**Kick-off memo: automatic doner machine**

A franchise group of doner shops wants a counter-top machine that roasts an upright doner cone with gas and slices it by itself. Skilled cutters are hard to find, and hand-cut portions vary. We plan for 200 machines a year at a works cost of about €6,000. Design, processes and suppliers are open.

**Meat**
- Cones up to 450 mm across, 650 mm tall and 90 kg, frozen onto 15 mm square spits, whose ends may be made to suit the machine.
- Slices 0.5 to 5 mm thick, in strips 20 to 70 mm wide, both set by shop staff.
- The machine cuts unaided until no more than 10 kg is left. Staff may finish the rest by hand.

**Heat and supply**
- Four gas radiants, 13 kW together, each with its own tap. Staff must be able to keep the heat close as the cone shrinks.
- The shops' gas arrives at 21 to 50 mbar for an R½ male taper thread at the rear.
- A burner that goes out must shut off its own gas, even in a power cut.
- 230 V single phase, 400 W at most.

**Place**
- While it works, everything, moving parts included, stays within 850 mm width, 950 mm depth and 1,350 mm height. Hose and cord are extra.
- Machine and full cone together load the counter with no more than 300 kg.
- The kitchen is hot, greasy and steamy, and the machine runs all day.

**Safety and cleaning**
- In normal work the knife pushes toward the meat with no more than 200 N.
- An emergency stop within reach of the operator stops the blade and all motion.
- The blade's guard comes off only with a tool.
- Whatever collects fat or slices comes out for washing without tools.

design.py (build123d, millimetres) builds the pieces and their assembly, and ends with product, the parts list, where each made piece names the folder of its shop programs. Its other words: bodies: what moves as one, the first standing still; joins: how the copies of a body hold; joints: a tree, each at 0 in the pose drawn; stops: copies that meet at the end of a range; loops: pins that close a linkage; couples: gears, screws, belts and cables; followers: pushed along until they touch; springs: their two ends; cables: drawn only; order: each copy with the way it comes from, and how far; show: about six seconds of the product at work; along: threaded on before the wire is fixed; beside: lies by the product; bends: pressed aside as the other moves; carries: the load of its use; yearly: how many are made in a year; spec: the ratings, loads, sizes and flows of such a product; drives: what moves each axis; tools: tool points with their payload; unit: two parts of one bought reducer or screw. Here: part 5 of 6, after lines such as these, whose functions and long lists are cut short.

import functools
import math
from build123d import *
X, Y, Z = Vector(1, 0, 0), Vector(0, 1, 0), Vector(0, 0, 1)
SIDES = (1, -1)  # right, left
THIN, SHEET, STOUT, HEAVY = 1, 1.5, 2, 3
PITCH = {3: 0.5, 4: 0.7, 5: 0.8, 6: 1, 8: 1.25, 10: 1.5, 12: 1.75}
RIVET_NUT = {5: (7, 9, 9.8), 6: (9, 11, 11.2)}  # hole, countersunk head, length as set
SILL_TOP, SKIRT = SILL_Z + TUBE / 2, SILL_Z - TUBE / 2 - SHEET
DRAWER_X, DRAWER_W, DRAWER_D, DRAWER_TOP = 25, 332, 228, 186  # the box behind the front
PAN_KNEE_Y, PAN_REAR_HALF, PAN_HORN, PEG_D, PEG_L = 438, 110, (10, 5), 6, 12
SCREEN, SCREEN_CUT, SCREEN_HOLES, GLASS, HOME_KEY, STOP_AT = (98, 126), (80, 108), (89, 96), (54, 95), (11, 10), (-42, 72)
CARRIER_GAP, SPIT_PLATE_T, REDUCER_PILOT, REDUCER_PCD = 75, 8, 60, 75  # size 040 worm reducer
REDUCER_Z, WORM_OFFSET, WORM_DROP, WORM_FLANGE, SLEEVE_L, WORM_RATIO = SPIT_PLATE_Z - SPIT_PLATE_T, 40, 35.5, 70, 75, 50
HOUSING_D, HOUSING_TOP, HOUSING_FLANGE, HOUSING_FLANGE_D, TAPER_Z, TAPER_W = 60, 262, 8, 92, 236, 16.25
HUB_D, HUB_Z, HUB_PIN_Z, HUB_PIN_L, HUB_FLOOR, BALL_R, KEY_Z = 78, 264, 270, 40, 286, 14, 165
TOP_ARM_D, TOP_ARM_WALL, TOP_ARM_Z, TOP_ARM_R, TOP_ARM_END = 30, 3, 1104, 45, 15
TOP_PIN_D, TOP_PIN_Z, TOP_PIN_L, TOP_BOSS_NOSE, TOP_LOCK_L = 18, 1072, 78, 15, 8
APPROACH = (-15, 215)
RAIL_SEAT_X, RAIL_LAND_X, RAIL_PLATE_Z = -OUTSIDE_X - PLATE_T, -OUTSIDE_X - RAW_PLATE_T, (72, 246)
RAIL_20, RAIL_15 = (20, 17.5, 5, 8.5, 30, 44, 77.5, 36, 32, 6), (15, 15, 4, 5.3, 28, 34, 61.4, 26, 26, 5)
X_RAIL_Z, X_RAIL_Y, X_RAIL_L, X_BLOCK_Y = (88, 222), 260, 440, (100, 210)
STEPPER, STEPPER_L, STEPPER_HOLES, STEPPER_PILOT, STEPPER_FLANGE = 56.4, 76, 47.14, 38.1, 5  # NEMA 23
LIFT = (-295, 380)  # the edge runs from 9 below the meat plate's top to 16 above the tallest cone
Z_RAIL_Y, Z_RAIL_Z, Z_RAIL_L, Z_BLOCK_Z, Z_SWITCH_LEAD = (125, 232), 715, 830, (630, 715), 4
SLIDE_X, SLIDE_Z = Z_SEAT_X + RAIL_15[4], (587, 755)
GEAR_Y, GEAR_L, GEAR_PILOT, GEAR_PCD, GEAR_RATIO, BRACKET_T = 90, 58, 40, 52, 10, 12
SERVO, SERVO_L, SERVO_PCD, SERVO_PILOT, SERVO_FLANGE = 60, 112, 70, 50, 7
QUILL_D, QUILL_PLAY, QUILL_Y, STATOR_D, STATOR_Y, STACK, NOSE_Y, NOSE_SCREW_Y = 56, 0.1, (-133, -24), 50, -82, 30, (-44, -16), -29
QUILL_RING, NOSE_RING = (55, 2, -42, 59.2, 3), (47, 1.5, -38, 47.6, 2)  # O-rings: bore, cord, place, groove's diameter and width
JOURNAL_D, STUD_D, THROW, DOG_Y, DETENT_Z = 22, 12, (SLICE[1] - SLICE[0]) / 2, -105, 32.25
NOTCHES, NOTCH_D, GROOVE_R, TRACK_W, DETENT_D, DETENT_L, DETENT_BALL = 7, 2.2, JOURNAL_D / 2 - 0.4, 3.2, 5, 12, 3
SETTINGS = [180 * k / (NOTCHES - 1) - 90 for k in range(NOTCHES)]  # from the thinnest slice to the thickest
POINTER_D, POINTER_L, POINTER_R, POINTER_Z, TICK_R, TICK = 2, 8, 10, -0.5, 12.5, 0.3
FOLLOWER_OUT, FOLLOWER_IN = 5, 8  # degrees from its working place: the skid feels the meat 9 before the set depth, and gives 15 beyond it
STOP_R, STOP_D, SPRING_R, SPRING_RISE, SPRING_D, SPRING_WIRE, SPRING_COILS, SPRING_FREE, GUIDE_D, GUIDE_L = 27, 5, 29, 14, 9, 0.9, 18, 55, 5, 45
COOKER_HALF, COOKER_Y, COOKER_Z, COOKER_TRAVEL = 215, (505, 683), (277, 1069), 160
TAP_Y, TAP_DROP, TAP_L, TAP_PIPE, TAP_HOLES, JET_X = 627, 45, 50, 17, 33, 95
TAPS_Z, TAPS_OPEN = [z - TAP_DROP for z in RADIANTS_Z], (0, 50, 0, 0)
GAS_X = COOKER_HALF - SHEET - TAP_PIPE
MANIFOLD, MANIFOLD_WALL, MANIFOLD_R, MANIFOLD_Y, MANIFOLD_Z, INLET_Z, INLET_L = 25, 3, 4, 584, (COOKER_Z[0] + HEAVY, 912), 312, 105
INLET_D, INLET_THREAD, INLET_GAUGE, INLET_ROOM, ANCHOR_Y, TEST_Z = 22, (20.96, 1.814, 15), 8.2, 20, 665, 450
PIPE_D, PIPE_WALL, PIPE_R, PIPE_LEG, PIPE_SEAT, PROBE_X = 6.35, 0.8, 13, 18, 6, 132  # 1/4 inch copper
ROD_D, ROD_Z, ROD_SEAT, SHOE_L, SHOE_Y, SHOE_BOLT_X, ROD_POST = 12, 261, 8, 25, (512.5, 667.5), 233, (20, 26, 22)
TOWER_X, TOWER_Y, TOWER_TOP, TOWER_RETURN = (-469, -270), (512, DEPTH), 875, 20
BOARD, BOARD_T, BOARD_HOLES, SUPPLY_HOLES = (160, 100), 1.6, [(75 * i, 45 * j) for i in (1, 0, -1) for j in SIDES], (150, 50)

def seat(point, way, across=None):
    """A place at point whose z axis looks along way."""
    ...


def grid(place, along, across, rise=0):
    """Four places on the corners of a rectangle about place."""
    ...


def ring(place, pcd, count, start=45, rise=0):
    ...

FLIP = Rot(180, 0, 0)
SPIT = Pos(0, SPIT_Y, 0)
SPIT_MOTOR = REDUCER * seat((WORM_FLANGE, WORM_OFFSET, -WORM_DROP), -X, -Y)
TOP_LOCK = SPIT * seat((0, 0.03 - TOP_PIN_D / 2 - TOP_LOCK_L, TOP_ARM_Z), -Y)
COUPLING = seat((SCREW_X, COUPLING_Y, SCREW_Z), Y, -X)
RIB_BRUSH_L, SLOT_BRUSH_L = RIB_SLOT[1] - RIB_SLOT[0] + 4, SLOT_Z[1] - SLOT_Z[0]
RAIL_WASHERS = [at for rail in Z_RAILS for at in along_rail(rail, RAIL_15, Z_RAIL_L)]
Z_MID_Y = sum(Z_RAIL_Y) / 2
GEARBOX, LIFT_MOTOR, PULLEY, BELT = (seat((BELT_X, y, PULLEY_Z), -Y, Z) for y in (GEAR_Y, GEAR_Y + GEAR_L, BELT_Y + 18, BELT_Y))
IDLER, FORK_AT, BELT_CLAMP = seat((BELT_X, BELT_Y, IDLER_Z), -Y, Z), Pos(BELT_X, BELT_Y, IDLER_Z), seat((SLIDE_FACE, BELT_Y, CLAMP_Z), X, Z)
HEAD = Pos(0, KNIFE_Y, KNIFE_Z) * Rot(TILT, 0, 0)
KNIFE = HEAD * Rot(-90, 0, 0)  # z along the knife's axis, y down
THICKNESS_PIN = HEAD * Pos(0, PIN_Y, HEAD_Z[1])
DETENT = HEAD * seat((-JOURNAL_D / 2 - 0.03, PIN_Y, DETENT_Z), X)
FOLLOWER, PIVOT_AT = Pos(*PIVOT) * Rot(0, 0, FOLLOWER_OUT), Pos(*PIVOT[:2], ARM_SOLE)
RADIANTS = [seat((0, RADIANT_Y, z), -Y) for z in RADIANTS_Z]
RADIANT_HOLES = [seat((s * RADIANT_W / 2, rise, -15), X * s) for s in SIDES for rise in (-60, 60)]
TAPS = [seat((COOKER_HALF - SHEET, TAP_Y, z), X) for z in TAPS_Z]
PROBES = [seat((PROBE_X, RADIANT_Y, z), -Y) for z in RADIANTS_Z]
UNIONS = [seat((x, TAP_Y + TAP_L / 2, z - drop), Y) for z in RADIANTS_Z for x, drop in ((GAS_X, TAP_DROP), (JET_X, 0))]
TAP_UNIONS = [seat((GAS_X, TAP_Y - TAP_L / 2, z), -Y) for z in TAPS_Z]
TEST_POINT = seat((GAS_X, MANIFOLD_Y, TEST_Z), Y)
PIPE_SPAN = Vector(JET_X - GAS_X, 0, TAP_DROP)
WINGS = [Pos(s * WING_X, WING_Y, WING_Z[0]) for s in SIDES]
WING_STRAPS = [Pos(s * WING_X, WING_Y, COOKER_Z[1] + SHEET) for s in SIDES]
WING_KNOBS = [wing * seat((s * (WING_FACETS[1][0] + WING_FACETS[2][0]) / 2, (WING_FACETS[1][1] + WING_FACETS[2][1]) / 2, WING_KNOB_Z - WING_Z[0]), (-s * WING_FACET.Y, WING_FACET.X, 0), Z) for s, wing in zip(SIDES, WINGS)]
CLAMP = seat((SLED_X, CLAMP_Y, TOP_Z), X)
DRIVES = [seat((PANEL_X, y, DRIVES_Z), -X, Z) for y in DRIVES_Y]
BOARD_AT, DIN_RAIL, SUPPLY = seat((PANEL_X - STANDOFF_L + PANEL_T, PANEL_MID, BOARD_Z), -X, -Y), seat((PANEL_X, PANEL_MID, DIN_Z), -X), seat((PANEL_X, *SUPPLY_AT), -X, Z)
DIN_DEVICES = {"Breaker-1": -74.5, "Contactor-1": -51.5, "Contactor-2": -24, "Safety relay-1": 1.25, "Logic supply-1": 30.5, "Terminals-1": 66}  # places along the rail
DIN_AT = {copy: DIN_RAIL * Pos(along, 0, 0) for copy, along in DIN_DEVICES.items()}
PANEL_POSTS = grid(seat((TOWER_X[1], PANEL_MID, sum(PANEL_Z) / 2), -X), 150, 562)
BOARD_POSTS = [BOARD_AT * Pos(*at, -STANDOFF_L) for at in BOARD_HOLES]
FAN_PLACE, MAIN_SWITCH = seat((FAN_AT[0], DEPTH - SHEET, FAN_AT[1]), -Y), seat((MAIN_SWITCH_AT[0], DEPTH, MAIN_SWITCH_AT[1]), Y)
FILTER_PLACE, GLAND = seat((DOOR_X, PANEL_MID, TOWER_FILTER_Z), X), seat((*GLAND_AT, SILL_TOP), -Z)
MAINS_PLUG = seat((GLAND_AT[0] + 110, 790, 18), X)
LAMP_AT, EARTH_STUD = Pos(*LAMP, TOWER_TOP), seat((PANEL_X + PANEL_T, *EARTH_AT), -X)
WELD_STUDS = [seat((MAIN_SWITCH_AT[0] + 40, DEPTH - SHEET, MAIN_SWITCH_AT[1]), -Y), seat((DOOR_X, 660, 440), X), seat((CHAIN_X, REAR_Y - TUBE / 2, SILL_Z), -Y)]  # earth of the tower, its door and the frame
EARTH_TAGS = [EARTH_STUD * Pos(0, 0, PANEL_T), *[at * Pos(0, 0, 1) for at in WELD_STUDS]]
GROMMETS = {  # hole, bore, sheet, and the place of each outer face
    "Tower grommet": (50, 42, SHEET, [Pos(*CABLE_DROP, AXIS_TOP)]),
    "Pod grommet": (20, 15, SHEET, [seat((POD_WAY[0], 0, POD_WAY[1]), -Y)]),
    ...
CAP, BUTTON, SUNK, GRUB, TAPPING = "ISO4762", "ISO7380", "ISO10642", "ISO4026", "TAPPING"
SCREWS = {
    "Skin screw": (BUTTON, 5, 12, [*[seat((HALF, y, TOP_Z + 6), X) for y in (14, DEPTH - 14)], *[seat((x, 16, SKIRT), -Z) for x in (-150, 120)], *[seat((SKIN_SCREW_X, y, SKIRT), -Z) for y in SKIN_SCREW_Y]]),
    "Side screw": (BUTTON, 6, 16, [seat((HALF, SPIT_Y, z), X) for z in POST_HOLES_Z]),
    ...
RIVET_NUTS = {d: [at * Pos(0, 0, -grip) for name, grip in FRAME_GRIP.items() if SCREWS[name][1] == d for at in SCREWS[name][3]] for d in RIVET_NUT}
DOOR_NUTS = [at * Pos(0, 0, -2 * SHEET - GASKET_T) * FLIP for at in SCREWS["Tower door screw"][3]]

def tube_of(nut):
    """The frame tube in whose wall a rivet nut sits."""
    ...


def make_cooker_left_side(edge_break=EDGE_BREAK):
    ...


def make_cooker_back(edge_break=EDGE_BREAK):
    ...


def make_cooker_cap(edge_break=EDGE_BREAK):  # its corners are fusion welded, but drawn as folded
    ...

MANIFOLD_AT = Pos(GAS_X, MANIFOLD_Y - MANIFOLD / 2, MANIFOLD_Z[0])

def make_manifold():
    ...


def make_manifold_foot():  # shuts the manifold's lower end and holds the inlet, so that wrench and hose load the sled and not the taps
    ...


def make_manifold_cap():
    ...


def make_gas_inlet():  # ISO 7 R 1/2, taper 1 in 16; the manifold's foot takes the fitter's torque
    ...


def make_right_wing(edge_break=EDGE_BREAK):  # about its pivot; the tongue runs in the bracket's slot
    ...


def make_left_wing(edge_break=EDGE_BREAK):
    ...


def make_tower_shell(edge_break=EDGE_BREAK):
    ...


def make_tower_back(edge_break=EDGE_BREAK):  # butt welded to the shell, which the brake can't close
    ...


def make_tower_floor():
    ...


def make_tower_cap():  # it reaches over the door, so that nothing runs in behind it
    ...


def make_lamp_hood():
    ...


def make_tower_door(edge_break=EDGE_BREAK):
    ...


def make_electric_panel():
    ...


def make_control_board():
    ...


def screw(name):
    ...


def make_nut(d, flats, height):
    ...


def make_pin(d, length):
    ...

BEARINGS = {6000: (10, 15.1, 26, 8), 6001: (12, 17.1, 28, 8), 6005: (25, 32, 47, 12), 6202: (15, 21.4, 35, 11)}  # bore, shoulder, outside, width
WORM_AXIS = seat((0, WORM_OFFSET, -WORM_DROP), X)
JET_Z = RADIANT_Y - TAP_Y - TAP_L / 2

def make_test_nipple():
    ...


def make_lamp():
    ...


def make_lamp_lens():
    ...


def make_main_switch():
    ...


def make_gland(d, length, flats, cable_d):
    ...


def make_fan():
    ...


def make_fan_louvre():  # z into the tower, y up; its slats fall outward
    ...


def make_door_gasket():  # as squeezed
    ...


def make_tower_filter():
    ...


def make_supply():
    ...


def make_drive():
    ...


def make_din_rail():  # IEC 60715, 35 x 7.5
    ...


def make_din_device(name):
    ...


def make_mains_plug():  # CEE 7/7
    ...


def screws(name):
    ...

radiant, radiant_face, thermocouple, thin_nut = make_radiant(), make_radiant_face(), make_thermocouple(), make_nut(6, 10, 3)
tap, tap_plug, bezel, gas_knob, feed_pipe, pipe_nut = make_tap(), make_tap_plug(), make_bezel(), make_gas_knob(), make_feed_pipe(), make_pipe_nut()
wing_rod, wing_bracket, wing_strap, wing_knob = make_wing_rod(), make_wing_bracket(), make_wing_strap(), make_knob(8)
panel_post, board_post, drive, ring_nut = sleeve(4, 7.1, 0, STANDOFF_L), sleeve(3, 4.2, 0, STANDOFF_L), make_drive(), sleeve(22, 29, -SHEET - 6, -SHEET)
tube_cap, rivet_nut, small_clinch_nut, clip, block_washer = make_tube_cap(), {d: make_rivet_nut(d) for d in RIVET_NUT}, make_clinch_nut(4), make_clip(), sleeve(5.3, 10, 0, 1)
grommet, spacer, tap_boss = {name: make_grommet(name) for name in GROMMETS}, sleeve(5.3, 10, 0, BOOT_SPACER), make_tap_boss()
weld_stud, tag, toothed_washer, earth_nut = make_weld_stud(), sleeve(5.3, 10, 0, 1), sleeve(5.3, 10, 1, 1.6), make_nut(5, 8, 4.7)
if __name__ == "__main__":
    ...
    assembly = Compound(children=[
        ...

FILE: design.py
        Location() * make_cooker_left_side(),  # Cooker left side-1
        Location() * make_cooker_back(),  # Cooker back-1
        Location() * make_cooker_cap(),  # Cooker cap-1
        *[at * radiant for at in RADIANTS],  # Radiant
        *[at * radiant_face for at in RADIANTS],  # Radiant face
        *[at * thermocouple for at in PROBES],  # Thermocouple
        *[at * FLIP * Pos(0, 0, SHEET) * thin_nut for at in PROBES],  # Thermocouple nut
        MANIFOLD_AT * make_manifold(),  # Manifold-1
        MANIFOLD_AT * Pos(0, 0, MANIFOLD_Z[1] - MANIFOLD_Z[0]) * make_manifold_cap(),  # Manifold cap-1
        Location() * make_manifold_foot(),  # Manifold foot-1
        TEST_POINT * make_test_nipple(),  # Test nipple-1
        seat((GAS_X, MANIFOLD_Y, INLET_Z), Y) * make_gas_inlet(),  # Gas inlet-1
        *[seat((GAS_X, MANIFOLD_Y, z), Y) * tap_boss for z in TAPS_Z],  # Tap boss
        *[at * tap for at in TAPS],  # Gas tap
        *[at * Rot(0, 0, turn) * tap_plug for at, turn in zip(TAPS, TAPS_OPEN)],  # Gas tap plug
        *[at * Pos(0, 0, SHEET) * bezel for at in TAPS],  # Bezel
        *[at * Rot(0, 0, turn) * gas_knob for at, turn in zip(TAPS, TAPS_OPEN)],  # Gas knob
        *[seat(at.position - Y * PIPE_SEAT, Y, PIPE_SPAN) * feed_pipe for at in UNIONS[::2]],  # Feed pipe
        *[at * pipe_nut for at in UNIONS + TAP_UNIONS],  # Pipe nut
        WINGS[0] * make_right_wing(),  # Right wing-1
        WINGS[1] * make_left_wing(),  # Left wing-1
        *[at * wing_rod for at in WINGS],  # Wing rod
        *[at * wing_bracket for at in WINGS],  # Wing bracket
        *[at * wing_strap for at in WING_STRAPS],  # Wing strap
        *[at * grommet["Wing grommet"] for at in GROMMETS["Wing grommet"][3]],  # Wing grommet
        *[at * Pos(0, 0, SHEET) * wing_knob for at in WING_KNOBS],  # Wing knob

        Location() * make_tower_shell(),  # Tower shell-1
        Location() * make_tower_back(),  # Tower back-1
        *[at * small_clinch_nut for at in DOOR_NUTS],  # Door nut
        Location() * make_tower_floor(),  # Tower floor-1
        Location() * make_tower_cap(),  # Tower cap-1
        Pos(0, 0, TOWER_TOP) * make_lamp_hood(),  # Lamp hood-1
        LAMP_AT * make_lamp(),  # Lamp-1
        LAMP_AT * make_lamp_lens(),  # Lamp lens-1
        Location() * make_tower_door(),  # Tower door-1
        FILTER_PLACE * make_tower_filter(),  # Tower filter-1
        FAN_PLACE * make_fan(),  # Fan-1
        FAN_PLACE * Pos(0, 0, -SHEET) * make_fan_louvre(),  # Fan louvre-1
        Location() * make_door_gasket(),  # Door gasket-1
        MAIN_SWITCH * make_main_switch(),  # Main switch-1
        GLAND * make_gland(15.2, 9, 19, 7),  # Gland-1
        GLAND * FLIP * Pos(0, 0, HEAVY) * make_nut(15.2, 19, 4),  # Gland nut-1
        MAINS_PLUG * make_mains_plug(),  # Mains plug-1
        *[at * panel_post for at in PANEL_POSTS],  # Panel post
        Location() * make_electric_panel(),  # Electric panel-1
        *[at * board_post for at in BOARD_POSTS],  # Board post
        BOARD_AT * make_control_board(),  # Control board-1
        SUPPLY * make_supply(),  # Drive supply-1
        DRIVES[0] * drive,  # Stepper drive-1
        DRIVES[1] * drive,  # Approach drive-1
        DRIVES[2] * make_drive(),  # Servo drive-1
        DRIVES[3] * make_drive(),  # Knife drive-1
        DIN_RAIL * make_din_rail(),  # DIN rail-1
        DIN_AT["Breaker-1"] * make_din_device("Breaker"),  # Breaker-1
        *[DIN_AT[f"Contactor-{k}"] * make_din_device("Contactor") for k in (1, 2)],  # Contactor
        DIN_AT["Safety relay-1"] * make_din_device("Safety relay"),  # Safety relay-1
        DIN_AT["Logic supply-1"] * make_din_device("Logic supply"),  # Logic supply-1
        DIN_AT["Terminals-1"] * make_din_device("Terminals"),  # Terminals-1
        EARTH_STUD * make_pin(5, 16),  # Earth stud-1
        *[at * weld_stud for at in WELD_STUDS],  # Weld stud
        *[at * tag for at in EARTH_TAGS],  # Earth tag
        *[at * toothed_washer for at in EARTH_TAGS],  # Earth washer
        *[at * Pos(0, 0, 1.6) * earth_nut for at in EARTH_TAGS],  # Earth nut

        *[at * screw("Skin screw") for at in screws("Skin screw")],  # Skin screw
        *[at * screw("Side screw") for at in screws("Side screw")],  # Side screw
        *[at * screw("Back screw") for at in screws("Back screw")],  # Back screw
        *[at * screw("Deck screw") for at in screws("Deck screw")],  # Deck screw
        *[at * screw("Floor screw") for at in screws("Floor screw")],  # Floor screw
        *[at * screw("Top arm bolt") for at in screws("Top arm bolt")],  # Top arm bolt
        *[at * screw("Pod sill screw") for at in screws("Pod sill screw")],  # Pod sill screw
        *[at * screw("Pod screw") for at in screws("Pod screw")],  # Pod screw
        *[at * screw("Screen screw") for at in screws("Screen screw")],  # Screen screw
        *[at * screw("Reducer screw") for at in screws("Reducer screw")],  # Reducer screw
        *[at * screw("Spit motor screw") for at in screws("Spit motor screw")],  # Spit motor screw
        *[at * screw("Rail plate screw") for at in screws("Rail plate screw")],  # Rail plate screw
        *[at * screw("Approach rail screw") for at in screws("Approach rail screw")],  # Approach rail screw
        *[at * screw("Approach block screw") for at in screws("Approach block screw")],  # Approach block screw
        *[at * screw("Approach switch screw") for at in screws("Approach switch screw")],  # Approach switch screw
        *[at * screw("Rib screw") for at in screws("Rib screw")],  # Rib screw
        *[at * screw("Nut block screw") for at in screws("Nut block screw")],  # Nut block screw
        *[at * screw("Ball nut screw") for at in screws("Ball nut screw")],  # Ball nut screw
        *[at * screw("Bearing cap screw") for at in screws("Bearing cap screw")],  # Bearing cap screw
        *[at * screw("Support screw") for at in screws("Support screw")],  # Support screw
        *[at * screw("Approach motor screw") for at in screws("Approach motor screw")],  # Approach motor screw
        *[at * screw("Coupling screw") for at in screws("Coupling screw")],  # Coupling screw
        *[at * screw("Axis cover screw") for at in screws("Axis cover screw")],  # Axis cover screw
        *[at * screw("Clip screw") for at in screws("Clip screw")],  # Clip screw
        *[at * screw("Lid screw") for at in screws("Lid screw")],  # Lid screw
        *[at * screw("Hatch screw") for at in screws("Hatch screw")],  # Hatch screw
        *[at * screw("Rib brush screw") for at in screws("Rib brush screw")],  # Rib brush screw
        *[at * screw("Slot brush screw") for at in screws("Slot brush screw")],  # Slot brush screw
        *[at * screw("Boot screw") for at in screws("Boot screw")],  # Boot screw
        *[at * screw("Spine screw") for at in screws("Spine screw")],  # Spine screw
        *[at * screw("Lift rail screw") for at in screws("Lift rail screw")],  # Lift rail screw
        *[at * screw("Lift block screw") for at in screws("Lift block screw")],  # Lift block screw
        *[at * screw("Lift switch screw") for at in screws("Lift switch screw")],  # Lift switch screw
        *[at * screw("Gear bracket screw") for at in screws("Gear bracket screw")],  # Gear bracket screw
        *[at * screw("Gearbox screw") for at in screws("Gearbox screw")],  # Gearbox screw
        *[at * screw("Lift motor screw") for at in screws("Lift motor screw")],  # Lift motor screw
        *[at * screw("Pulley screw") for at in screws("Pulley screw")],  # Pulley screw
        *[at * screw("Idler axle") for at in screws("Idler axle")],  # Idler axle
        *[at * screw("Tension screw") for at in screws("Tension screw")],  # Tension screw
        *[at * screw("Belt clamp screw") for at in screws("Belt clamp screw")],  # Belt clamp screw
        *[at * screw("Chain end screw") for at in screws("Chain end screw")],  # Chain end screw
        *[at * screw("Chain hanger screw") for at in screws("Chain hanger screw")],  # Chain hanger screw
        *[at * screw("Chain bracket screw") for at in screws("Chain bracket screw")],  # Chain bracket screw
        *[at * screw("Cable comb screw") for at in screws("Cable comb screw")],  # Cable comb screw
        *[at * screw("Column cover screw") for at in screws("Column cover screw")],  # Column cover screw
        *[at * screw("Inner cover screw") for at in screws("Inner cover screw")],  # Inner cover screw
        *[at * screw("Arm screw") for at in screws("Arm screw")],  # Arm screw
        *[at * screw("Guard screw") for at in screws("Guard screw")],  # Guard screw
        *[at * screw("Cradle screw") for at in screws("Cradle screw")],  # Cradle screw
        *[at * screw("Head screw") for at in screws("Head screw")],  # Head screw
        *[at * screw("Sensor screw") for at in screws("Sensor screw")],  # Sensor screw
        *[at * screw("Heat shield screw") for at in screws("Heat shield screw")],  # Heat shield screw
        *[at * screw("Nose screw") for at in screws("Nose screw")],  # Nose screw
        *[at * screw("Shield screw") for at in screws("Shield screw")],  # Shield screw
        *[at * screw("Blade hub screw") for at in screws("Blade hub screw")],  # Blade hub screw
        *[at * screw("Rod post screw") for at in screws("Rod post screw")],  # Rod post screw
        *[at * screw("Shoe bolt") for at in screws("Shoe bolt")],  # Shoe bolt
        *[at * screw("Radiant screw") for at in screws("Radiant screw")],  # Radiant screw
        *[at * screw("Tap screw") for at in screws("Tap screw")],  # Tap screw
        *[at * screw("Manifold screw") for at in screws("Manifold screw")],  # Manifold screw
        *[at * screw("Wing bracket screw") for at in screws("Wing bracket screw")],  # Wing bracket screw
        *[at * screw("Cooker back screw") for at in screws("Cooker back screw")],  # Cooker back screw
        *[at * screw("Cooker cap screw") for at in screws("Cooker cap screw")],  # Cooker cap screw
        *[at * screw("Tower screw") for at in screws("Tower screw")],  # Tower screw
        *[at * screw("Tower door screw") for at in screws("Tower door screw")],  # Tower door screw
        *[at * screw("Panel screw") for at in screws("Panel screw")],  # Panel screw
        *[at * screw("Drive screw") for at in screws("Drive screw")],  # Drive screw
        *[at * screw("Supply screw") for at in screws("Supply screw")],  # Supply screw
        *[at * screw("DIN rail screw") for at in screws("DIN rail screw")],  # DIN rail screw
        *[at * screw("Board screw") for at in screws("Board screw")],  # Board screw
        *[at * screw("Fan screw") for at in screws("Fan screw")],  # Fan screw
        *[at * screw("Filter screw") for at in screws("Filter screw")],  # Filter screw
    ])


# ---- The product's description
def each(name, count):
    return [f"{name}-{k + 1}" for k in range(count)]


def one(*names):
    return [f"{name}-1" for name in names]


def all_screws(*names):
    return [copy for name in names for copy in each(name, len(screws(name)))]


def xyz(vector):
    return [round(v, 4) for v in vector]


def way_of(place):
    return Plane(place).z_dir


def made(material, finish, *names):
    return {name: {"folder": name.lower().replace(" ", "_"), "material": material, "finish": finish} for name in names}


def bought(what, material, finish, grams, *threads):
    return {"bought": what, "material": material, "finish": finish, "grams": grams, **({"threads": [t for some in threads for t in some]} if threads else {})}


def thread(places, d, length, pitch=None, male=False):
    """Threads that run from each place along its -z."""
    return [{"male": male, "d": d, "pitch": pitch or PITCH[d], "from": xyz(at.position), "to": xyz((at * Pos(0, 0, -length)).position)} for at in places]


def stud(d, z0, z1, pitch=None, at=Location()):
    return thread([at * Pos(0, 0, z1)], d, z1 - z0, pitch, True)


def bore(d, z0, z1, pitch=None):
    return thread([Pos(0, 0, z1)], d, z1 - z0, pitch)


def joined(how, copy, *others):
    return [[copy, other, how] for other in others]


def pairs(how, first, second):
    return [[a, b, how] for a, b in zip(first, second)]


def hinge(name, on, place, **more):
    return {"name": name, "type": "hinge", "on": on, "moves": name, "at": xyz(place.position), "axis": xyz(way_of(place)), **more}


def slide(name, on, place, travel, **more):
    return {**hinge(name, on, place, **more), "type": "slide", "range": list(travel)}


def put(copies, way=Z, travel=60, **more):
    return {"put": [copies] if isinstance(copies, str) else copies, "from": xyz(way), "travel": travel, **more}


def bring(copies, *moves):
    return {"put": [copies] if isinstance(copies, str) else copies, "path": [xyz(move) for move in moves]}


def group(name, steps, way=Z, travel=60, **more):
    return [{"group": name, "steps": steps}, {"put": ["@" + name], **(more or {"from": xyz(way), "travel": travel})}]


def push_in(name, places, travel, only=None):
    """One step for the copies of a name that come from the same side."""
    steps = {}
    for k, at in enumerate(places, 1):
        if only is None or k in only:
            steps.setdefault(tuple(xyz(way_of(at))), put([], way_of(at), travel))["put"].append(f"{name}-{k}")
    return list(steps.values())


def drive_in(*names, only=None, travel=None):
    return [step for name in names for step in push_in(name, screws(name), travel or SCREWS[name][2] + 5, only)]


def grommet_in(name):
    return push_in(name, GROMMETS[name][3], 8)


def earth(k):
    """Tag, toothed washer and nut go onto a stud."""
    return [put(f"Earth {name}-{k}", way_of(EARTH_TAGS[k - 1]), 15) for name in ("tag", "washer", "nut")]


STEEL, ALLOY, MILD, BRUSHED = "stainless steel 304", "aluminium 6061-T6", "mild steel S235", "stainless steel"
STEPPER_NAME, SERVO_NAME = "stepper motor NEMA 23 x 76, 48 V 4 A, 1.9 N m, D shaft 8, rear socket", "servo motor 60 mm, 48 V 200 W 6 A, 0.64 N m, 3000 rpm, with encoder and 24 V spring brake"
ENCODER_STEPPER_NAME = "closed-loop stepper motor NEMA 23 x 56, 48 V 4 A, 1.2 N m, D shaft 8, encoder of 1000 lines, rear sockets"
REDUCER_NAME, GEARBOX_NAME = "worm reducer size 040, 50:1, hollow shaft 18, NEMA 23 clamp input, 39 N m", "planetary gearbox 60 mm, 10:1, keyed shaft 14, clamp input, 15 N m"
SCREW_NAME, KNIFE_MOTOR = "ball screw and nut 16 x 16, thread 440 long, 5.4 kN", "frameless torque motor 50 x 30, bore 26, 0.9 N m, 48 V 5.6 A, Hall sensors"
RAIL_20_NAME, RAIL_15_NAME = "profile rail and carriage 20, standard, 440 long, 17.8 kN", "profile rail and carriage 15, standard, 830 long, 11.4 kN"
RADIANT_NAME, TAP_NAME = "ceramic gas radiant 235 x 175, 3.25 kW at 15 mbar, with jet and guard mesh", "safety gas tap with flame failure valve, M10 x 1 compression ends for 1/4 inch tube, D spindle 8, 5 kW"
SCREEN_NAME, STOP_NAME, LAMP_NAME = "touchscreen 4.3 inch, 24 V 5 W, RS-485, IP65 front", "compact emergency stop 22 mm, mushroom 40, twist release, 2 NC, 24 V 3 A", "signal lamp 22 mm, LED, 24 V 0.5 W"
TAPER_NAME, IDLER_NAME = "tapered roller bearing ISO 355 30205, cup and cone", "toothed idler HTD 5M, 24 teeth, on two sealed ball bearings, bore 8"
DETENT_NAME = "spring ball plunger M5 x 12, stainless, 8 to 14 N"
BRUSH_NAME, BRUSHES = "strip brush, nylon bristles 30 long in a flat aluminium back 22 x 6, drilled and cut to", (("Rib", RIB_BRUSH_L), ("Slot", SLOT_BRUSH_L))
PANEL_THREAD = stud(22, -14, 0, 1.5)

PIECES = {
    **made(STEEL, BRUSHED, "Top tube", "Side sill", "Front sill", "Rear sill", "Rear tube", "Outrigger", "Cross tube", "Cross sill", "Frame post", "Tube cap", "Foot bush", "Spit plate", "Base skin", "Base back", "Base floor", "Deck",
           "Drawer guide", "Drawer box", "Drawer back", "Drawer front", "Drip pan", "Pan collar", "Drain spout", "Tray", "Pod plate", "Pod shell", "Pod side", "Pod button side",
           "Spit shaft", "Spit hub", "Spit foot", "Spit", "Meat plate", "Top arm", "Top flange", "Top boss", "Top pin", "Coupling guard", "Axis cover", "Axis lid", "Axis hatch", "Column boot", "Column cover", "Column inner cover", "Column cap",
           "Arm foot", "Arm neck", "Arm crank", "Arm bar", "Arm end", "Guard", "Head saddle", "Thickness pin", "Head housing", "Spindle", "Blade hub", "Blade screw",
           "Knife shield", "Knife cover", "Follower", "Follower shaft", "Pivot block", "Heat shield", "Follower spring", "Cooker rod", "Rod post", "Slotted post", "Sled", "Clamp boss", "Right reflector", "Left reflector", "Cooker hood", "Apron",
           "Cooker right side", "Cooker left side", "Cooker back", "Cooker cap", "Manifold", "Manifold cap", "Manifold foot", "Tap boss", "Gas inlet", "Right wing", "Left wing", "Wing rod", "Wing bracket", "Wing strap",
           "Tower shell", "Tower back", "Tower floor", "Tower cap", "Lamp hood", "Tower door"),
    **made(ALLOY, "aluminium", "Bearing housing", "Nut block", "Fixed block", "Bearing cap", "Floating block", "Motor plate", "Gear bracket", "Idler fork", "Chain bracket", "Electric panel"),
    **made(ALLOY, "grey anodised aluminium", "Quill", "Cradle", "Nose"),
    **made("acetal (POM)", "black plastic", "Cable comb"),
    **made(ALLOY, "black anodised aluminium", "Lift carriage"),
    **made(MILD, "zinc steel", "Rail plate", "Approach carriage", "Column rib"),
    **made(MILD, "black paint", "Spine", "Head plate"),
    **made("stainless steel 420", "ground steel", "Blade"),
    **made("brass C360", "brass", "Shoe"),
    **made("copper", "copper", "Feed pipe"),
    **made("FR4", "green", "Control board"),
    **made(MILD, "black paint", "Spine brace"),
    **{name: {"bought": f"{kind} {'' if kind == TAPPING else 'M'}{d}x{length}", "material": "stainless steel", "finish": BRUSHED} for name, (kind, d, length, _) in SCREWS.items()},
    **{f"{number} {part} ring": {"bought": f"BEARING {number}"} for number in BEARINGS for part in ("inner", "outer")},
    **{name: {"bought": standard, "material": "hardened stainless steel", "finish": BRUSHED} for name, standard in {  # the kind that is made to clinch in stainless sheet
        "Clinch nut": "CLINCH M5", "Cover nut": "CLINCH M5", "Lid nut": "CLINCH M4", "Hatch nut": "CLINCH M4", "Door nut": "CLINCH M4", "Panel post": "STANDOFF M4x10"}.items()},
    **{name: {"bought": standard, "finish": BRUSHED} for name, standard in {
        "Axle nut": "ISO7040 M8", "Hub pin": f"ISO2338 6x{HUB_PIN_L}", "Driving ball": "BALL 8", "Centre ball": "BALL 10", "Chain hanger nut": "ISO4032 M4", "Quill dog": "ISO2338 4x12", "Blade pin": "ISO2338 4x6",
        "Tray peg": f"ISO2338 {PEG_D}x{PEG_L}", "Cover pin": "ISO2338 4x6", "Cradle dowel": "ISO2338 5x12", "Follower stop": "ISO2338 5x12", "Spring guide": f"ISO2338 {GUIDE_D}x{GUIDE_L}", "Pointer": f"ISO2338 {POINTER_D}x{POINTER_L}",
        "Washer": "ISO7089 M6", "Block washer": "ISO7089 M5", "Dome nut": "DIN1587 M6", "Thermocouple nut": "ISO4035 M6", "Tension nut": "ISO4035 M6",
        "Board post": "STANDOFF M3x10", "Earth stud": "STUD M5x16", "Earth nut": "ISO4032 M5"}.items()},
    **{f"Rivet nut M{d}": {**bought(f"blind rivet nut M{d}, countersunk head, knurled, grip 1.5 to 4, A2", "stainless steel", BRUSHED, grams, bore(d, -length, d + 0.5 - length)), "set": True} for (d, (_, _, length)), grams in zip(RIVET_NUT.items(), (1.7, 3.8))},
    **{name: bought(f"grommet for a hole of {hole}, bore {bore_d}, panel {t}", *(("silicone", "grey rubber") if name == "Wing grommet" else ("rubber EPDM", "black rubber")), round(hole / 8, 1)) for name, (hole, bore_d, t, _) in GROMMETS.items()},
    **{f"{name} brush": bought(f"{BRUSH_NAME} {length:g}", "aluminium", "black anodised aluminium", round(0.33 * length)) for name, length in BRUSHES},
    **{f"{name} bristles": {**bought(f"{BRUSH_NAME} {length:g}", "PA6", "black plastic", round(0.04 * length)), "flexible": True} for name, length in BRUSHES},
    "Edge strip": bought("edge protection clip strip for sheet of 1.5, cut to 59", "PVC", "black plastic", 1),
    "Cable clip": bought("nylon P-clip 12 for an M4 screw", "PA6", "black plastic", 1),
    "Rail washer": bought("serrated safety washer 4.3 x 7 x 0.5 for cap screws, A2", "stainless steel", BRUSHED, 0.1),

    **{name: bought("spacer sleeve 5.3 x 10 x 6", "stainless steel", BRUSHED, 2.7) for name in ("Boot spacer", "Heat shield spacer")},
    "Foot": bought("levelling foot M12, base 33, 150 kg", "stainless steel", "dark grey plastic", 70, stud(12, 0, 25)),
    "Touchscreen": bought(SCREEN_NAME, "ABS", "#56627a plastic", 240, thread([at * FLIP for at in grid(Location(), *SCREEN_HOLES)], 3, 4.5)),
    "Touchscreen glass": bought(SCREEN_NAME, "glass", "#b8c0d8 plastic", 15),
    "Stop button": bought(STOP_NAME, "PA6", "yellow plastic", 42, PANEL_THREAD),
    "Stop button head": bought(STOP_NAME, "PA6", "red plastic", 14),
    "Ring nut": bought("fixing ring M22 x 1.5", "PA6", "grey plastic", 4, bore(22, -SHEET - 6, -SHEET, 1.5)),
    "Worm reducer": bought(REDUCER_NAME, "aluminium", "aluminium", 1500, thread(ring(Location(), REDUCER_PCD, 4), 6, 12), thread(grid(WORM_AXIS, STEPPER_HOLES, STEPPER_HOLES, WORM_FLANGE), 5, 8)),
    "Worm": bought(REDUCER_NAME, "hardened steel", "ground steel", 240),
    "Worm wheel": bought(REDUCER_NAME, "bronze on a steel sleeve", "bronze", 560),
    "Stepper": bought(STEPPER_NAME, "laminated steel", "black paint", 1030),
    "Stepper shaft": bought(STEPPER_NAME, "stainless steel 303", "ground steel", 20),
    "Approach stepper": bought(ENCODER_STEPPER_NAME, "laminated steel", "black paint", 850),
    "Approach stepper shaft": bought(ENCODER_STEPPER_NAME, "stainless steel 303", "ground steel", 20),
    "Taper cup": bought(TAPER_NAME, "bearing steel", "ground steel", 50),
    "Taper cone": bought(TAPER_NAME, "bearing steel", "ground steel", 100),
    "Spit seal": bought("rotary shaft seal 35 x 52 x 7, type A, FKM", "rubber FKM", "black rubber", 18),
    "Knife seal": bought("rotary shaft seal 15 x 30 x 7, type A, food-grade FKM", "rubber FKM", "black rubber", 7),
    "Key": bought("parallel key DIN6885 A 6 x 6 x 40", "steel C45", "steel", 11),
    "Top bush": bought("solid bronze bush ISO 4379 10 x 14 x 10, lead-free CuSn8, without oil", "bronze CuSn8", "bronze", 6.6),  # it runs dry, in the burners' heat above the meat
    "Top lock screw": bought("knurled thumb screw M6 x 8, head 20", "stainless steel", BRUSHED, 13, stud(6, -TOP_LOCK_L, 0)),
    "Approach rail": bought(RAIL_20_NAME, "bearing steel", "ground steel", 972),
    "Approach block": bought(RAIL_20_NAME, "bearing steel", "ground steel", 300, thread(grid(Location(), *RAIL_20[7:9], RAIL_20[4]), 5, RAIL_20[9])),
    "Lift rail": bought(RAIL_15_NAME, "bearing steel", "ground steel", 1205),
    "Lift block": bought(RAIL_15_NAME, "bearing steel", "ground steel", 180, thread(grid(Location(), *RAIL_15[7:9], RAIL_15[4]), 4, RAIL_15[9])),
    "Ball screw": bought(SCREW_NAME, "bearing steel", "bright steel", 690, stud(12, -36, -22, 1)),
    "Ball nut": bought(SCREW_NAME, "bearing steel", "grey steel", 220),
    "Screw lock nut": bought("bearing lock nut M12 x 1 with collar", "steel", "blackened steel", 20, bore(12, -30, -22, 1)),
    "Circlip": {**bought("shaft circlip DIN 471 10 x 1", "spring steel", "blackened steel", 0.4), "flexible": True},
    "Coupling": bought("jaw coupling 25 x 30, bores 10 and 8, 5 N m", "aluminium", "aluminium", 32, *[thread([seat((12.5, 0, z), X)], 4, 12.5 - r) for z, r in ((6, 5), (24, 4))]),
    "Buffer": bought("rubber buffer 15 x 10, stud M4", "rubber", "black rubber", 5, stud(4, -6, 0)),
    "Limit switch": bought("inductive proximity switch 40 x 26 x 12 for all metals, 24 V PNP, range 5 mm", "PBT", "black plastic", 30),
    "Junction block": bought("sensor junction block, four M8 sockets, 24 V", "PBT", "black plastic", 30),
    "Chain end": bought("drag chain end bracket, inside 18 x 19", "PA6", "black plastic", 5),
    "Column filter": bought("air filter mat 110 x 93", "foam", "dark grey foam", 3),
    "Gearbox": bought(GEARBOX_NAME, "steel", "blackened steel", 650, thread(ring(Location(), GEAR_PCD, 4), 5, 10), thread([at * FLIP for at in ring(Location(), SERVO_PCD, 4, rise=-GEAR_L)], 5, 11)),
    "Gearbox output": bought(GEARBOX_NAME, "hardened steel", "ground steel", 150),
    "Gearbox sun": bought(GEARBOX_NAME, "hardened steel", "ground steel", 100),
    "Servo": bought(SERVO_NAME, "aluminium and laminated steel", "black paint", 1300),
    "Servo shaft": bought(SERVO_NAME, "steel", "ground steel", 65),
    "Pulley": bought("timing pulley HTD 5M, 24 teeth, 15 mm belt, bore 14, keyway", "aluminium", "aluminium", 55, thread([seat((0, -13.5, 4), -Y)], 5, 6.5)),
    "Idler": bought(IDLER_NAME, "aluminium", "aluminium", 45),
    "Idler sleeve": bought(IDLER_NAME, "bearing steel", "ground steel", 30),
    "Belt": {**bought("timing belt HTD 5M, 15 wide, steel cord, welded endless, 1830 long, 366 teeth", "polyurethane rubber", "black rubber", 115), "flexible": True},
    "Belt clamp": bought("toothed clamp plate for belt HTD 5M, 15 wide", "aluminium", "aluminium", 27),
    "Detent": bought(DETENT_NAME, "stainless steel", BRUSHED, 1.3, stud(DETENT_D, -DETENT_L, 0)),
    "Detent ball": bought(DETENT_NAME, "hardened steel", "hardened steel", 0.06),
    "Knife stator": bought(KNIFE_MOTOR, "laminated silicon steel and copper", "copper", 230),
    "Knife rotor": bought(KNIFE_MOTOR, "steel ring with neodymium magnets", "nickel", 93),
    "Wave washer": {**bought("wave spring washer for bearing 6202, 34.6 x 29 x 0.4, 60 N", "spring steel", "bright steel", 0.9), "flexible": True},
    "Cover screw": bought("slotted screw with large head DIN 921 M5 x 8, A2", "stainless steel", BRUSHED, 6, stud(5, -8, 0)),
    **{name: {"bought": f"ORING {size[0]}x{size[1]}", "material": "rubber FKM", "finish": "black rubber"} for name, size in (("Quill ring", QUILL_RING), ("Nose ring", NOSE_RING))},
    "Knife socket": bought("keyed panel connector M12, 3 x 8 A and 5 signal pins, potted, stud M10 x 1 with seal, IP67", "brass", "nickel", 14, stud(10, -6, 0, 1), stud(12, 4, 13, 1)),
    "Knife plug": bought("keyed angled cable connector M12, 3 x 8 A and 5 signal pins, IP67", "PA6", "black plastic", 10, bore(12, 5, 13, 1)),
    "Pivot bush": bought("flanged bush 10 x 12 x 9, PTFE-lined bronze, dry running", "bronze", "bronze", 3.7),
    "Follower magnet": bought("disc magnet 6 x 2.5, SmCo, magnetised across, 250 C", "samarium cobalt", "nickel", 0.6),
    "Follower sensor": bought("touchless Hall angle sensor, 24 V, 0 to 10 V over 30 degrees, gap 0.5 to 3, potted, IP69K, 125 C", "PBT", "black plastic", 10),
    "Clamp knob": bought("star knob 28 with stud M6 x 14", "bakelite", "black plastic", 16, stud(6, -14, 0)),
    "Shoe bush": bought("wrapped bush 12 x 14 x 20, PTFE-lined bronze, dry running, 280 C", "PTFE-lined bronze", "bronze", 6),  # it is sold oversize, and takes its size from its seat
    "Wing knob": bought("star knob 28 with stud M6 x 8", "bakelite", "black plastic", 14, stud(6, -8, 0)),
    "Radiant": bought(RADIANT_NAME, "galvanised steel", "zinc steel", 900, stud(10, JET_Z, JET_Z + 9, 1, Pos(JET_X, 0, 0)), thread(RADIANT_HOLES, 5, 8)),
    "Radiant face": bought(RADIANT_NAME, "cordierite ceramic and stainless steel mesh", "#cfcdc2 paint", 700),
    "Thermocouple": bought("flame failure thermocouple M6, 30 mV, with copper lead and M8 x 1 nut", "stainless steel and brass", "brass", 7, stud(6, -10, 0)),
    "Gas tap": bought(TAP_NAME, "brass", "brass", 115, *[stud(10, TAP_L / 2 - 9, TAP_L / 2, 1, seat((0, 0, -TAP_PIPE), X * s)) for s in SIDES], thread([Pos(s * TAP_HOLES / 2, 0, 0) for s in SIDES], 4, 6)),
    "Gas tap plug": bought(TAP_NAME, "brass", "brass", 25),
    "Bezel": bought("bezel 66 for a gas knob", "stainless steel", "chrome", 40),
    "Gas knob": bought("gas cooker knob 56 for D spindle 8", "PA6-GF30", "black plastic", 45),
    "Pipe nut": bought("compression nut M10 x 1 with olive for 1/4 inch tube", "brass", "brass", 10, bore(10, -8, 0, 1)),
    "Test nipple": bought("gas pressure test nipple 9 mm with sealing screw, M10 x 1 with sealing ring", "brass", "brass", 14, stud(10, -5, 0, 1)),
    "Lamp": bought(LAMP_NAME, "PA6", "black plastic", 20, PANEL_THREAD),
    "Lamp lens": bought(LAMP_NAME, "PC", "#c8c8c8 plastic", 5),
    "Tower filter": bought("air filter 120 x 115 in its frame", "PP", "dark grey plastic", 60),
    "Fan": bought("axial fan 80 x 80 x 25, 24 V 2 W, 64 m3/h", "PBT", "black plastic", 85),
    "Fan louvre": bought("splash louvre for an opening of 80, IPX4", "ABS V0", "grey plastic", 32),
    "Door gasket": bought("self-adhesive closed-cell EPDM sealing tape 15 x 2, 2 m", "foam", "black rubber", 10),
    "Reset button": bought("flush push button 22 mm, 1 NO, 24 V 3 A, IP65", "PA6", "blue plastic", 22, PANEL_THREAD),
    "Main switch": bought("round rocker main switch 22 mm, 2-pole, 230 V 10 A, IP65", "PA6", "black plastic", 20, PANEL_THREAD),
    "Gland": bought("nylon cable gland PG9 for a 7 mm cord, IP68", "PA6", "black plastic", 7, stud(15.2, -9, 0, 1.41)),
    "Motor gland": bought("nylon cable gland M12 x 1.5 for a 6 mm cable, IP68", "PA6", "black plastic", 4, stud(12, -8, 0, 1.5)),
    "Mains plug": bought("moulded plug CEE 7/7, 16 A, on 1.5 m of cord 3 x 1.5 mm2", "PVC", "black plastic", 45),
    "Gland nut": bought("lock nut PG9", "PA6", "black plastic", 1.5, bore(15.2, 0, 4, 1.41)),
    "Drive supply": bought("enclosed power supply 230 V to 48 V 600 W, 12.5 A, 25 A for 5 s, 225 x 124 x 41", "aluminium", "aluminium", 950, thread([at * FLIP for at in grid(Location(), *SUPPLY_HOLES)], 4, 4)),
    "Stepper drive": bought("stepper drive 48 V 4.2 A, Modbus RS-485", "aluminium", "black paint", 230),
    "Approach drive": bought("closed-loop stepper drive 48 V 4.2 A, current limit, following-error trip, Modbus RS-485", "aluminium", "black paint", 230),
    "Servo drive": bought("servo drive 48 V 10 A, 20 A peak, Modbus RS-485, brake chopper, holding brake output", "aluminium", "black paint", 260),
    "Knife drive": bought("brushless motor drive 48 V 8 A, 17 A peak, Hall inputs, Modbus RS-485, brakes when its enable drops", "aluminium", "black paint", 240),
    "DIN rail": bought("DIN rail 35 x 7.5, 168 long", "galvanised steel", "zinc steel", 60),
    "Breaker": bought("circuit breaker 1-pole and neutral 230 V C10, with rail clip", "PA6", "white plastic", 120),
    "Contactor": bought("modular contactor 2-pole 25 A at 48 V DC, with mirror contact, coil 24 V 3 W with varistor, with rail clip", "PA6", "grey plastic", 170),
    "Safety relay": bought("two-channel safety relay 24 V 2 W, monitored reset, contactor feedback, instant contacts and contacts delayed 0.5 s, with rail clip", "PA6", "yellow plastic", 170),
    "Logic supply": bought("power supply 230 V to 24 V 50 W, 2.1 A, with rail clip", "PC", "blue plastic", 220),
    "Terminals": bought("terminal block 32 A with four fused ways (6, 6, 15 and 15 A) and 2 ways earthed to the rail, with rail clip", "PA6", "grey plastic", 70),
    "Earth tag": bought("ring terminal M5, 1.5 mm2", "copper", "tin", 0.5),
    "Earth washer": bought("toothed lock washer DIN 6797 A 5.3, A2", "stainless steel", BRUSHED, 0.2),
    "Weld stud": bought("weld stud M5 x 12, ISO 13918 PT, A2", "stainless steel", BRUSHED, 1.9, stud(5, 1.5, 12)),
}
for name, threads in (("Spindle", bore(6, -10.3, -0.3)), ("Blade screw", stud(6, -8, -2)), ("Gas inlet", stud(INLET_THREAD[0], INLET_L - INLET_THREAD[2], INLET_L, INLET_THREAD[1]))):
    PIECES[name]["threads"] = threads

TAP_BODIES = [f"gas tap {k + 1}" for k in range(len(TAPS))]
BODIES = {
    "base": ["Front sill-1"],
    "approach": [*each("Approach block", 4), *each("Column rib", 2), *each("Lift rail", 2), *each("Slot brush", 2), *each("Slot bristles", 2), *each("Block washer", 16), *each("Rail washer", len(RAIL_WASHERS)), *each("Boot spacer", 2), *each("Tension nut", 2), "Buffer-3", "Buffer-4", "Limit switch-3", "Limit switch-4", "Chain end-1", "Chain end-3", "Chain end screw-1", "Chain end screw-2",
                 *one("Approach carriage", "Cable comb", "Ball nut", "Nut block", "Spine", "Spine brace", "Head plate", "Column filter", "Junction block", "Gear bracket", "Gearbox", "Servo", "Idler fork", "Idler sleeve", "Axle nut", "Belt", "Column boot", "Edge strip", "Column cover", "Column inner cover", "Column cap"),
                 *all_screws("Approach block screw", "Rib screw", "Nut block screw", "Ball nut screw", "Spine screw", "Lift rail screw", "Lift switch screw", "Gear bracket screw", "Gearbox screw", "Lift motor screw", "Idler axle", "Tension screw",
                             "Cable comb screw", "Boot screw", "Column cover screw", "Inner cover screw", "Slot brush screw")],
    "ball screw": [*one("Ball screw", "Screw lock nut", "6000 inner ring", "Circlip", "Coupling"), *each("6001 inner ring", 2), "Approach stepper shaft-1", *all_screws("Coupling screw")],
    "lift": [*each("Lift block", 4), *each("Cradle dowel", 2), *each("Pivot bush", 2), *each("Heat shield spacer", 2), *each("Lead grommet", 2), "Neck grommet-1", "Chain end-4", "Chain end screw-3",
             *one("Lift carriage", "Belt clamp", "Arm foot", "Arm neck", "Arm crank", "Arm bar", "Arm end", "Guard", "Chain bracket", "Head saddle", "Cradle", "Quill ring", "Quill dog", "Detent", "Head housing"),
             *one("Pivot block", "Follower stop", "Follower sensor", "Spring guide", "Follower spring", "Heat shield"),
             *all_screws("Lift block screw", "Belt clamp screw", "Arm screw", "Guard screw", "Cradle screw", "Head screw", "Sensor screw", "Heat shield screw", "Chain bracket screw")],
    "lift pulley": one("Pulley", "Gearbox output", "Pulley screw"),
    "lift rotor": one("Servo shaft", "Gearbox sun"),
    "idler": one("Idler"),
    "thickness pin": one("Thickness pin", "Pointer"),
    "detent": one("Detent ball"),
    "quill": [*one("Quill", "Knife stator", "Nose", "6202 outer ring", "Wave washer", "Knife seal", "Nose ring", "Knife socket", "Knife plug", "Knife shield", "Knife cover"), "6001 outer ring-3",
              *each("Cover pin", 2), *each("Cover nut", 2), *each("Cover screw", 2), *all_screws("Nose screw", "Shield screw")],
    "knife": [*one("Spindle", "Knife rotor", "6202 inner ring", "Blade hub", "Blade", "Blade screw", "Blade hub screw"), *each("Blade pin", 2), "6001 inner ring-3"],
    "follower": [*one("Follower", "Follower shaft", "Follower magnet"), "Circlip-2"],
    "spit": [*one("Spit shaft", "Worm wheel", "6005 inner ring", "Taper cone", "Key", "Spit hub", "Hub pin", "Centre ball", "Spit foot", "Spit", "Meat plate"), *each("Driving ball", 2)],
    "spit rotor": one("Worm", "Stepper shaft"),
    "top pin": one("Top pin", "Top bush"),
    "top lock": one("Top lock screw"),
    "cooker": [*one("Sled", "Right reflector", "Left reflector", "Cooker hood", "Apron", "Cooker right side", "Cooker left side", "Cooker back", "Cooker cap", "Manifold", "Manifold cap", "Manifold foot", "Gas inlet", "Test nipple"),
               *[copy for name in ("Shoe", "Shoe bush", "Dome nut", "Radiant", "Radiant face", "Thermocouple", "Thermocouple nut", "Tap boss", "Gas tap", "Bezel", "Feed pipe") for copy in each(name, 4)],
               *each("Washer", 5)[1:], *each("Pipe nut", 12), *each("Wing bracket", 2), *each("Wing strap", 2), *each("Wing grommet", 2),
               *all_screws("Shoe bolt", "Radiant screw", "Tap screw", "Manifold screw", "Wing bracket screw", "Cooker back screw", "Cooker cap screw")],
    "cooker clamp": one("Clamp knob", "Washer"),
    "right wing": ["Right wing-1", "Wing rod-1", "Wing knob-1", "Dome nut-5"],
    "left wing": ["Left wing-1", "Wing rod-2", "Wing knob-2", "Dome nut-6"],
    **{name: [f"Gas tap plug-{k + 1}", f"Gas knob-{k + 1}"] for k, name in enumerate(TAP_BODIES)},
    "drawer": one("Drawer box", "Drawer back", "Drawer front"),
}

JOINS = [
    *joined("weld", "Front sill-1", *each("Side sill", 2), "Frame post-1", "Frame post-4", "Foot bush-1", "Foot bush-2", "Drawer guide-1", "Tube cap-1"),
    *joined("weld", "Rear sill-1", *each("Side sill", 2), "Frame post-3", "Frame post-6", "Foot bush-3", "Foot bush-4", "Tube cap-2", "Weld stud-3"),
    *joined("weld", "Side sill-1", "Frame post-2", "Cross sill-1"), *joined("weld", "Side sill-2", "Frame post-5", "Cross sill-1", "Outrigger-1"), ["Tube cap-3", "Outrigger-1", "weld"],
    *joined("weld", "Top tube-1", *each("Frame post", 3), *each("Cross tube", 3), "Rear tube-1", "Clamp boss-1"), *joined("weld", "Top tube-2", *each("Frame post", 6)[3:], *each("Cross tube", 3), "Rear tube-1"),
    *joined("weld", "Spit plate-1", "Cross tube-2", "Cross tube-3"), ["Drawer guide-1", "Cross sill-1", "weld"], *joined("weld", "Drawer box-1", "Drawer front-1", "Drawer back-1"), ["Clinch nut-1", "Base skin-1", "press"],
    *[[f"Rivet nut M{d}-{k}", tube_of(nut), "crimp"] for d in RIVET_NUT for k, nut in enumerate(RIVET_NUTS[d], 1)],
    *pairs("snap", [*one("Tower grommet", "Pod grommet", "Neck grommet"), *each("Lead grommet", 2), *each("Wing grommet", 2)], [*one("Axis cover", "Base skin", "Arm neck", "Arm bar", "Arm bar"), *each("Wing strap", 2)]),
    *[join for name, _ in BRUSHES for join in pairs("glue", each(f"{name} bristles", 2), each(f"{name} brush", 2))],
    *joined("press", "Axis lid-1", *each("Lid nut", 2)), *joined("press", "Axis cover-1", *each("Hatch nut", 2)), *joined("press", "Tower shell-1", *each("Door nut", 3)), *joined("press", "Tower back-1", *each("Door nut", 6)[3:]),
    *joined("weld", "Drip pan-1", "Pan collar-1", *each("Drain spout", 2)), *joined("weld", "Tray-1", *each("Tray peg", 2)), ["Drip pan-1", "Deck-1", "rests"], ["Tray-1", "Drip pan-1", "rests"],
    *joined("weld", "Pod shell-1", "Pod plate-1", "Pod side-1", "Pod button side-1"),
    *joined("press", "Bearing housing-1", "6005 outer ring-1", "Taper cup-1", "Spit seal-1"), *joined("press", "Spit shaft-1", "6005 inner ring-1", "Taper cone-1", "Key-1", "Hub pin-1"),
    *joined("press", "Spit hub-1", "Centre ball-1", *each("Driving ball", 2)),  # the rims of the seats are then peened over the balls
    ["Spit hub-1", "Spit shaft-1", "rests"], *joined("rests", "Spit foot-1", *each("Driving ball", 2)),
    *joined("weld", "Spit-1", "Spit foot-1", "Meat plate-1"), *joined("weld", "Top arm-1", "Top boss-1", "Top flange-1"), ["Top bush-1", "Top pin-1", "press"],
    ["Worm-1", "Stepper shaft-1", "press"], ["Gearbox sun-1", "Servo shaft-1", "press"],  # each gear unit grips its motor's shaft with its own clamp ring
    *joined("press", "Ball screw-1", "6000 inner ring-1", *each("6001 inner ring", 2)), ["Circlip-1", "Ball screw-1", "snap"],
    *joined("press", "Fixed block-1", *each("6001 outer ring", 2)), ["Coupling guard-1", "Motor plate-1", "glue"],
    ["Spine brace-1", "Spine-1", "weld"], ["Head plate-1", "Spine-1", "weld"], ["Column filter-1", "Spine-1", "press"], ["Column cap-1", "Column cover-1", "weld"], ["Edge strip-1", "Column boot-1", "clamp"],
    *joined("weld", "Arm neck-1", "Arm foot-1", "Arm crank-1"), *joined("weld", "Arm bar-1", "Arm crank-1", "Arm end-1", "Head saddle-1", "Pivot block-1", "Spring guide-1"),
    *joined("press", "Cradle-1", "Quill dog-1", *each("Cradle dowel", 2)), ["Pointer-1", "Thickness pin-1", "press"], *joined("press", "Pivot block-1", "Follower stop-1", *each("Pivot bush", 2)),
    ["Follower shaft-1", "Follower-1", "weld"], ["Follower magnet-1", "Follower shaft-1", "glue"], ["Circlip-2", "Follower shaft-1", "snap"],
    ["Knife stator-1", "Quill-1", "glue"], ["Nose-1", "Knife seal-1", "press"],
    *joined("press", "Spindle-1", "6001 inner ring-3", "6202 inner ring-1"), ["Knife rotor-1", "Spindle-1", "glue"], *joined("weld", "Blade hub-1", *each("Blade pin", 2)),
    *joined("press", "Knife shield-1", *each("Cover nut", 2)), *joined("weld", "Knife shield-1", *each("Cover pin", 2)),
    *joined("weld", "Right reflector-1", "Cooker hood-1", "Apron-1", "Cooker right side-1"), *joined("weld", "Left reflector-1", "Cooker hood-1", "Apron-1", "Cooker left side-1"),
    *joined("weld", "Manifold-1", "Manifold cap-1", "Manifold foot-1", "Gas inlet-1", *each("Tap boss", 4)), ["Gas inlet-1", "Manifold foot-1", "weld"],
    *pairs("press", each("Gas knob", 4), each("Gas tap plug", 4)),  # pushed onto the D spindle, over the knob's own spring clip
    *[[f"Pipe nut-{k + 1}", f"Feed pipe-{k // 2 + 1}", "crimp"] for k in range(len(UNIONS))], *pairs("crimp", each("Pipe nut", 12)[len(UNIONS):], each("Tap boss", 4)),  # each nut swages its olive onto the pipe
    *pairs("press", each("Shoe bush", 4), each("Shoe", 4)), *pairs("weld", one("Right wing", "Left wing"), each("Wing rod", 2)), *joined("weld", "Cooker cap-1", *each("Wing strap", 2)),
    *joined("weld", "Tower shell-1", "Tower back-1", "Tower floor-1", "Tower cap-1"), *joined("weld", "Tower back-1", "Tower floor-1", "Tower cap-1", "Weld stud-1"), ["Weld stud-2", "Tower door-1", "weld"], ["Door gasket-1", "Tower door-1", "glue"],
    ["Lamp hood-1", "Tower cap-1", "weld"], *joined("press", "Tower shell-1", *each("Panel post", 4)),
    *joined("press", "Electric panel-1", *each("Board post", 6), "Earth stud-1"), *joined("clamp", "DIN rail-1", *DIN_DEVICES),
]

AHEAD, UP = way_of(KNIFE), way_of(HEAD)
WING_SWING = (23.55, 53.75)  # outward, inward
JOINTS = [
    slide("approach", "base", seat((RAIL_SEAT_X - RAIL_20[4], sum(X_BLOCK_Y) / 2, sum(X_RAIL_Z) / 2), Y), APPROACH),
    hinge("ball screw", "base", COUPLING),
    slide("lift", "approach", Pos(SLIDE_X, Z_MID_Y, sum(Z_BLOCK_Z) / 2), LIFT),
    hinge("lift pulley", "approach", BELT * FLIP),
    hinge("lift rotor", "approach", LIFT_MOTOR * FLIP),
    hinge("idler", "approach", IDLER * FLIP),
    hinge("thickness pin", "lift", THICKNESS_PIN, range=[SETTINGS[0], SETTINGS[-1]], holds_by=["Thickness pin-1", "Detent ball-1"]),
    slide("detent", "lift", DETENT, (-0.7, 0.1)),
    slide("quill", "lift", KNIFE * Pos(0, 0, STATOR_Y), (-THROW, THROW)),
    hinge("knife", "quill", KNIFE),
    hinge("follower", "lift", PIVOT_AT * Pos(0, 0, 12), range=[-FOLLOWER_OUT - FOLLOWER_IN, 0]),
    hinge("spit", "base", SPIT * Pos(0, 0, TAPER_Z)),
    hinge("spit rotor", "base", SPIT_MOTOR),
    {**hinge("top lock", "base", TOP_LOCK, range=[0, 2160]), "type": "screw", "pitch": PITCH[6], "comes_out": True},
    slide("top pin", "base", SPIT * Pos(0, 0, TOP_ARM_Z), (0, 50), comes_out=True, after={"top lock": 360}, holds_by=["Top lock screw-1", "Top pin-1"]),
    {**hinge("cooker clamp", "base", CLAMP, range=[0, 3600]), "type": "screw", "pitch": PITCH[6], "comes_out": True},
    slide("cooker", "base", seat((0, sum(SHOE_Y) / 2, ROD_Z), Y), (-COOKER_TRAVEL, 0), after={"cooker clamp": 360}, holds_by=["Washer-1", "Sled-1"]),
    hinge("right wing", "cooker", WINGS[0], range=[-WING_SWING[1], WING_SWING[0]], lifts_off=True, holds_by=["Wing grommet-1", "Wing rod-1"]),
    hinge("left wing", "cooker", WINGS[1], range=[-WING_SWING[0], WING_SWING[1]], lifts_off=True, holds_by=["Wing grommet-2", "Wing rod-2"]),
    *[hinge(name, "cooker", at, range=[-turn, 210 - turn]) for name, at, turn in zip(TAP_BODIES, TAPS, TAPS_OPEN)],
    slide("drawer", "base", seat((DRAWER_X, 0, SILL_TOP + SHEET), -Y), (0, DRAWER_D), comes_out=True),
]

FRAME_STEPS = [
    {"put": ["Front sill-1"]}, put(each("Side sill", 2)), put(["Rear sill-1", "Outrigger-1", "Cross sill-1"]), put(each("Frame post", 6)), put(each("Top tube", 2)),
    put([*each("Cross tube", 3), "Rear tube-1"]), put("Spit plate-1", -Z, 20), put("Drawer guide-1", -Y, 250), put(each("Foot bush", 4), -Z, 25), put(each("Tube cap", 3), -X, 10), put("Clamp boss-1", X, 10), put("Weld stud-3", -Y, 10),
    *[step for d in RIVET_NUT for step in push_in(f"Rivet nut M{d}", RIVET_NUTS[d], 20)], put(each("Foot", 4), -Z, 30), *earth(4),
]
SPIT_DRIVE_STEPS = [
    *group("spit bearings", [{"put": ["Bearing housing-1"]}, put(one("Taper cup", "Taper cone")), put("Spit shaft-1", Z, 140), put(one("6005 inner ring", "6005 outer ring"), -Z, 100), put("Spit seal-1"), put("Key-1", X, 15), put("Hub pin-1", Y, 50)], Z, 130),
    *group("spit gear", [{"put": one("Worm reducer", "Worm", "Worm wheel")}, put(one("Stepper", "Stepper shaft"), X, 30), *drive_in("Spit motor screw")], -Z, 200),
    *drive_in("Reducer screw"),
]
SCREW_STEPS = [
    {"put": one("Ball screw", "Ball nut")}, put("Nut block-1", -Y, 220), *drive_in("Ball nut screw"), put("Bearing cap-1", Y, 70), put(["6001 inner ring-1", "6001 outer ring-1"], Y), put(["6001 inner ring-2", "6001 outer ring-2"], Y),
    put("Fixed block-1", Y), *drive_in("Bearing cap screw"), put("Screw lock nut-1", Y, 40), put(one("6000 inner ring", "6000 outer ring"), -Y, 20), put("Circlip-1", -Y, 10), put("Floating block-1", -Y, 20),
    put("Buffer-1", Y, 10), put("Buffer-2", -Y, 10), put("Coupling-1", Y, 20),
    *group("approach motor", [{"put": ["Motor plate-1"]}, put("Coupling guard-1", -Y, 15), put(["Approach stepper-1", "Approach stepper shaft-1"], Y, 30), *drive_in("Approach motor screw")], Y, 60), *drive_in("Coupling screw", travel=20),
    *group("approach carriage", [{"put": ["Approach carriage-1"]}, put(each("Column rib", 2), -X, 20), *drive_in("Rib screw")], X, 200), *drive_in("Nut block screw"),
    put("Chain end-1", Z, 20), *drive_in("Chain end screw", only=[1]),
]
APPROACH_STEPS = [
    {"put": ["Rail plate-1"]}, put(each("Approach rail", 2), -X, 30), *drive_in("Approach rail screw"), put(each("Approach block", 4), -Y, 220),
    put("Motor gland-1", X, 15), put(each("Limit switch", 2), -X, 30), *drive_in("Approach switch screw"), *group("ball screw", SCREW_STEPS, -X, 100), *drive_in("Support screw"),
    put(each("Block washer", 16), -X, 10), *drive_in("Approach block screw", travel=210), put("Cable comb-1", Z, 20), *drive_in("Cable comb screw"),
]
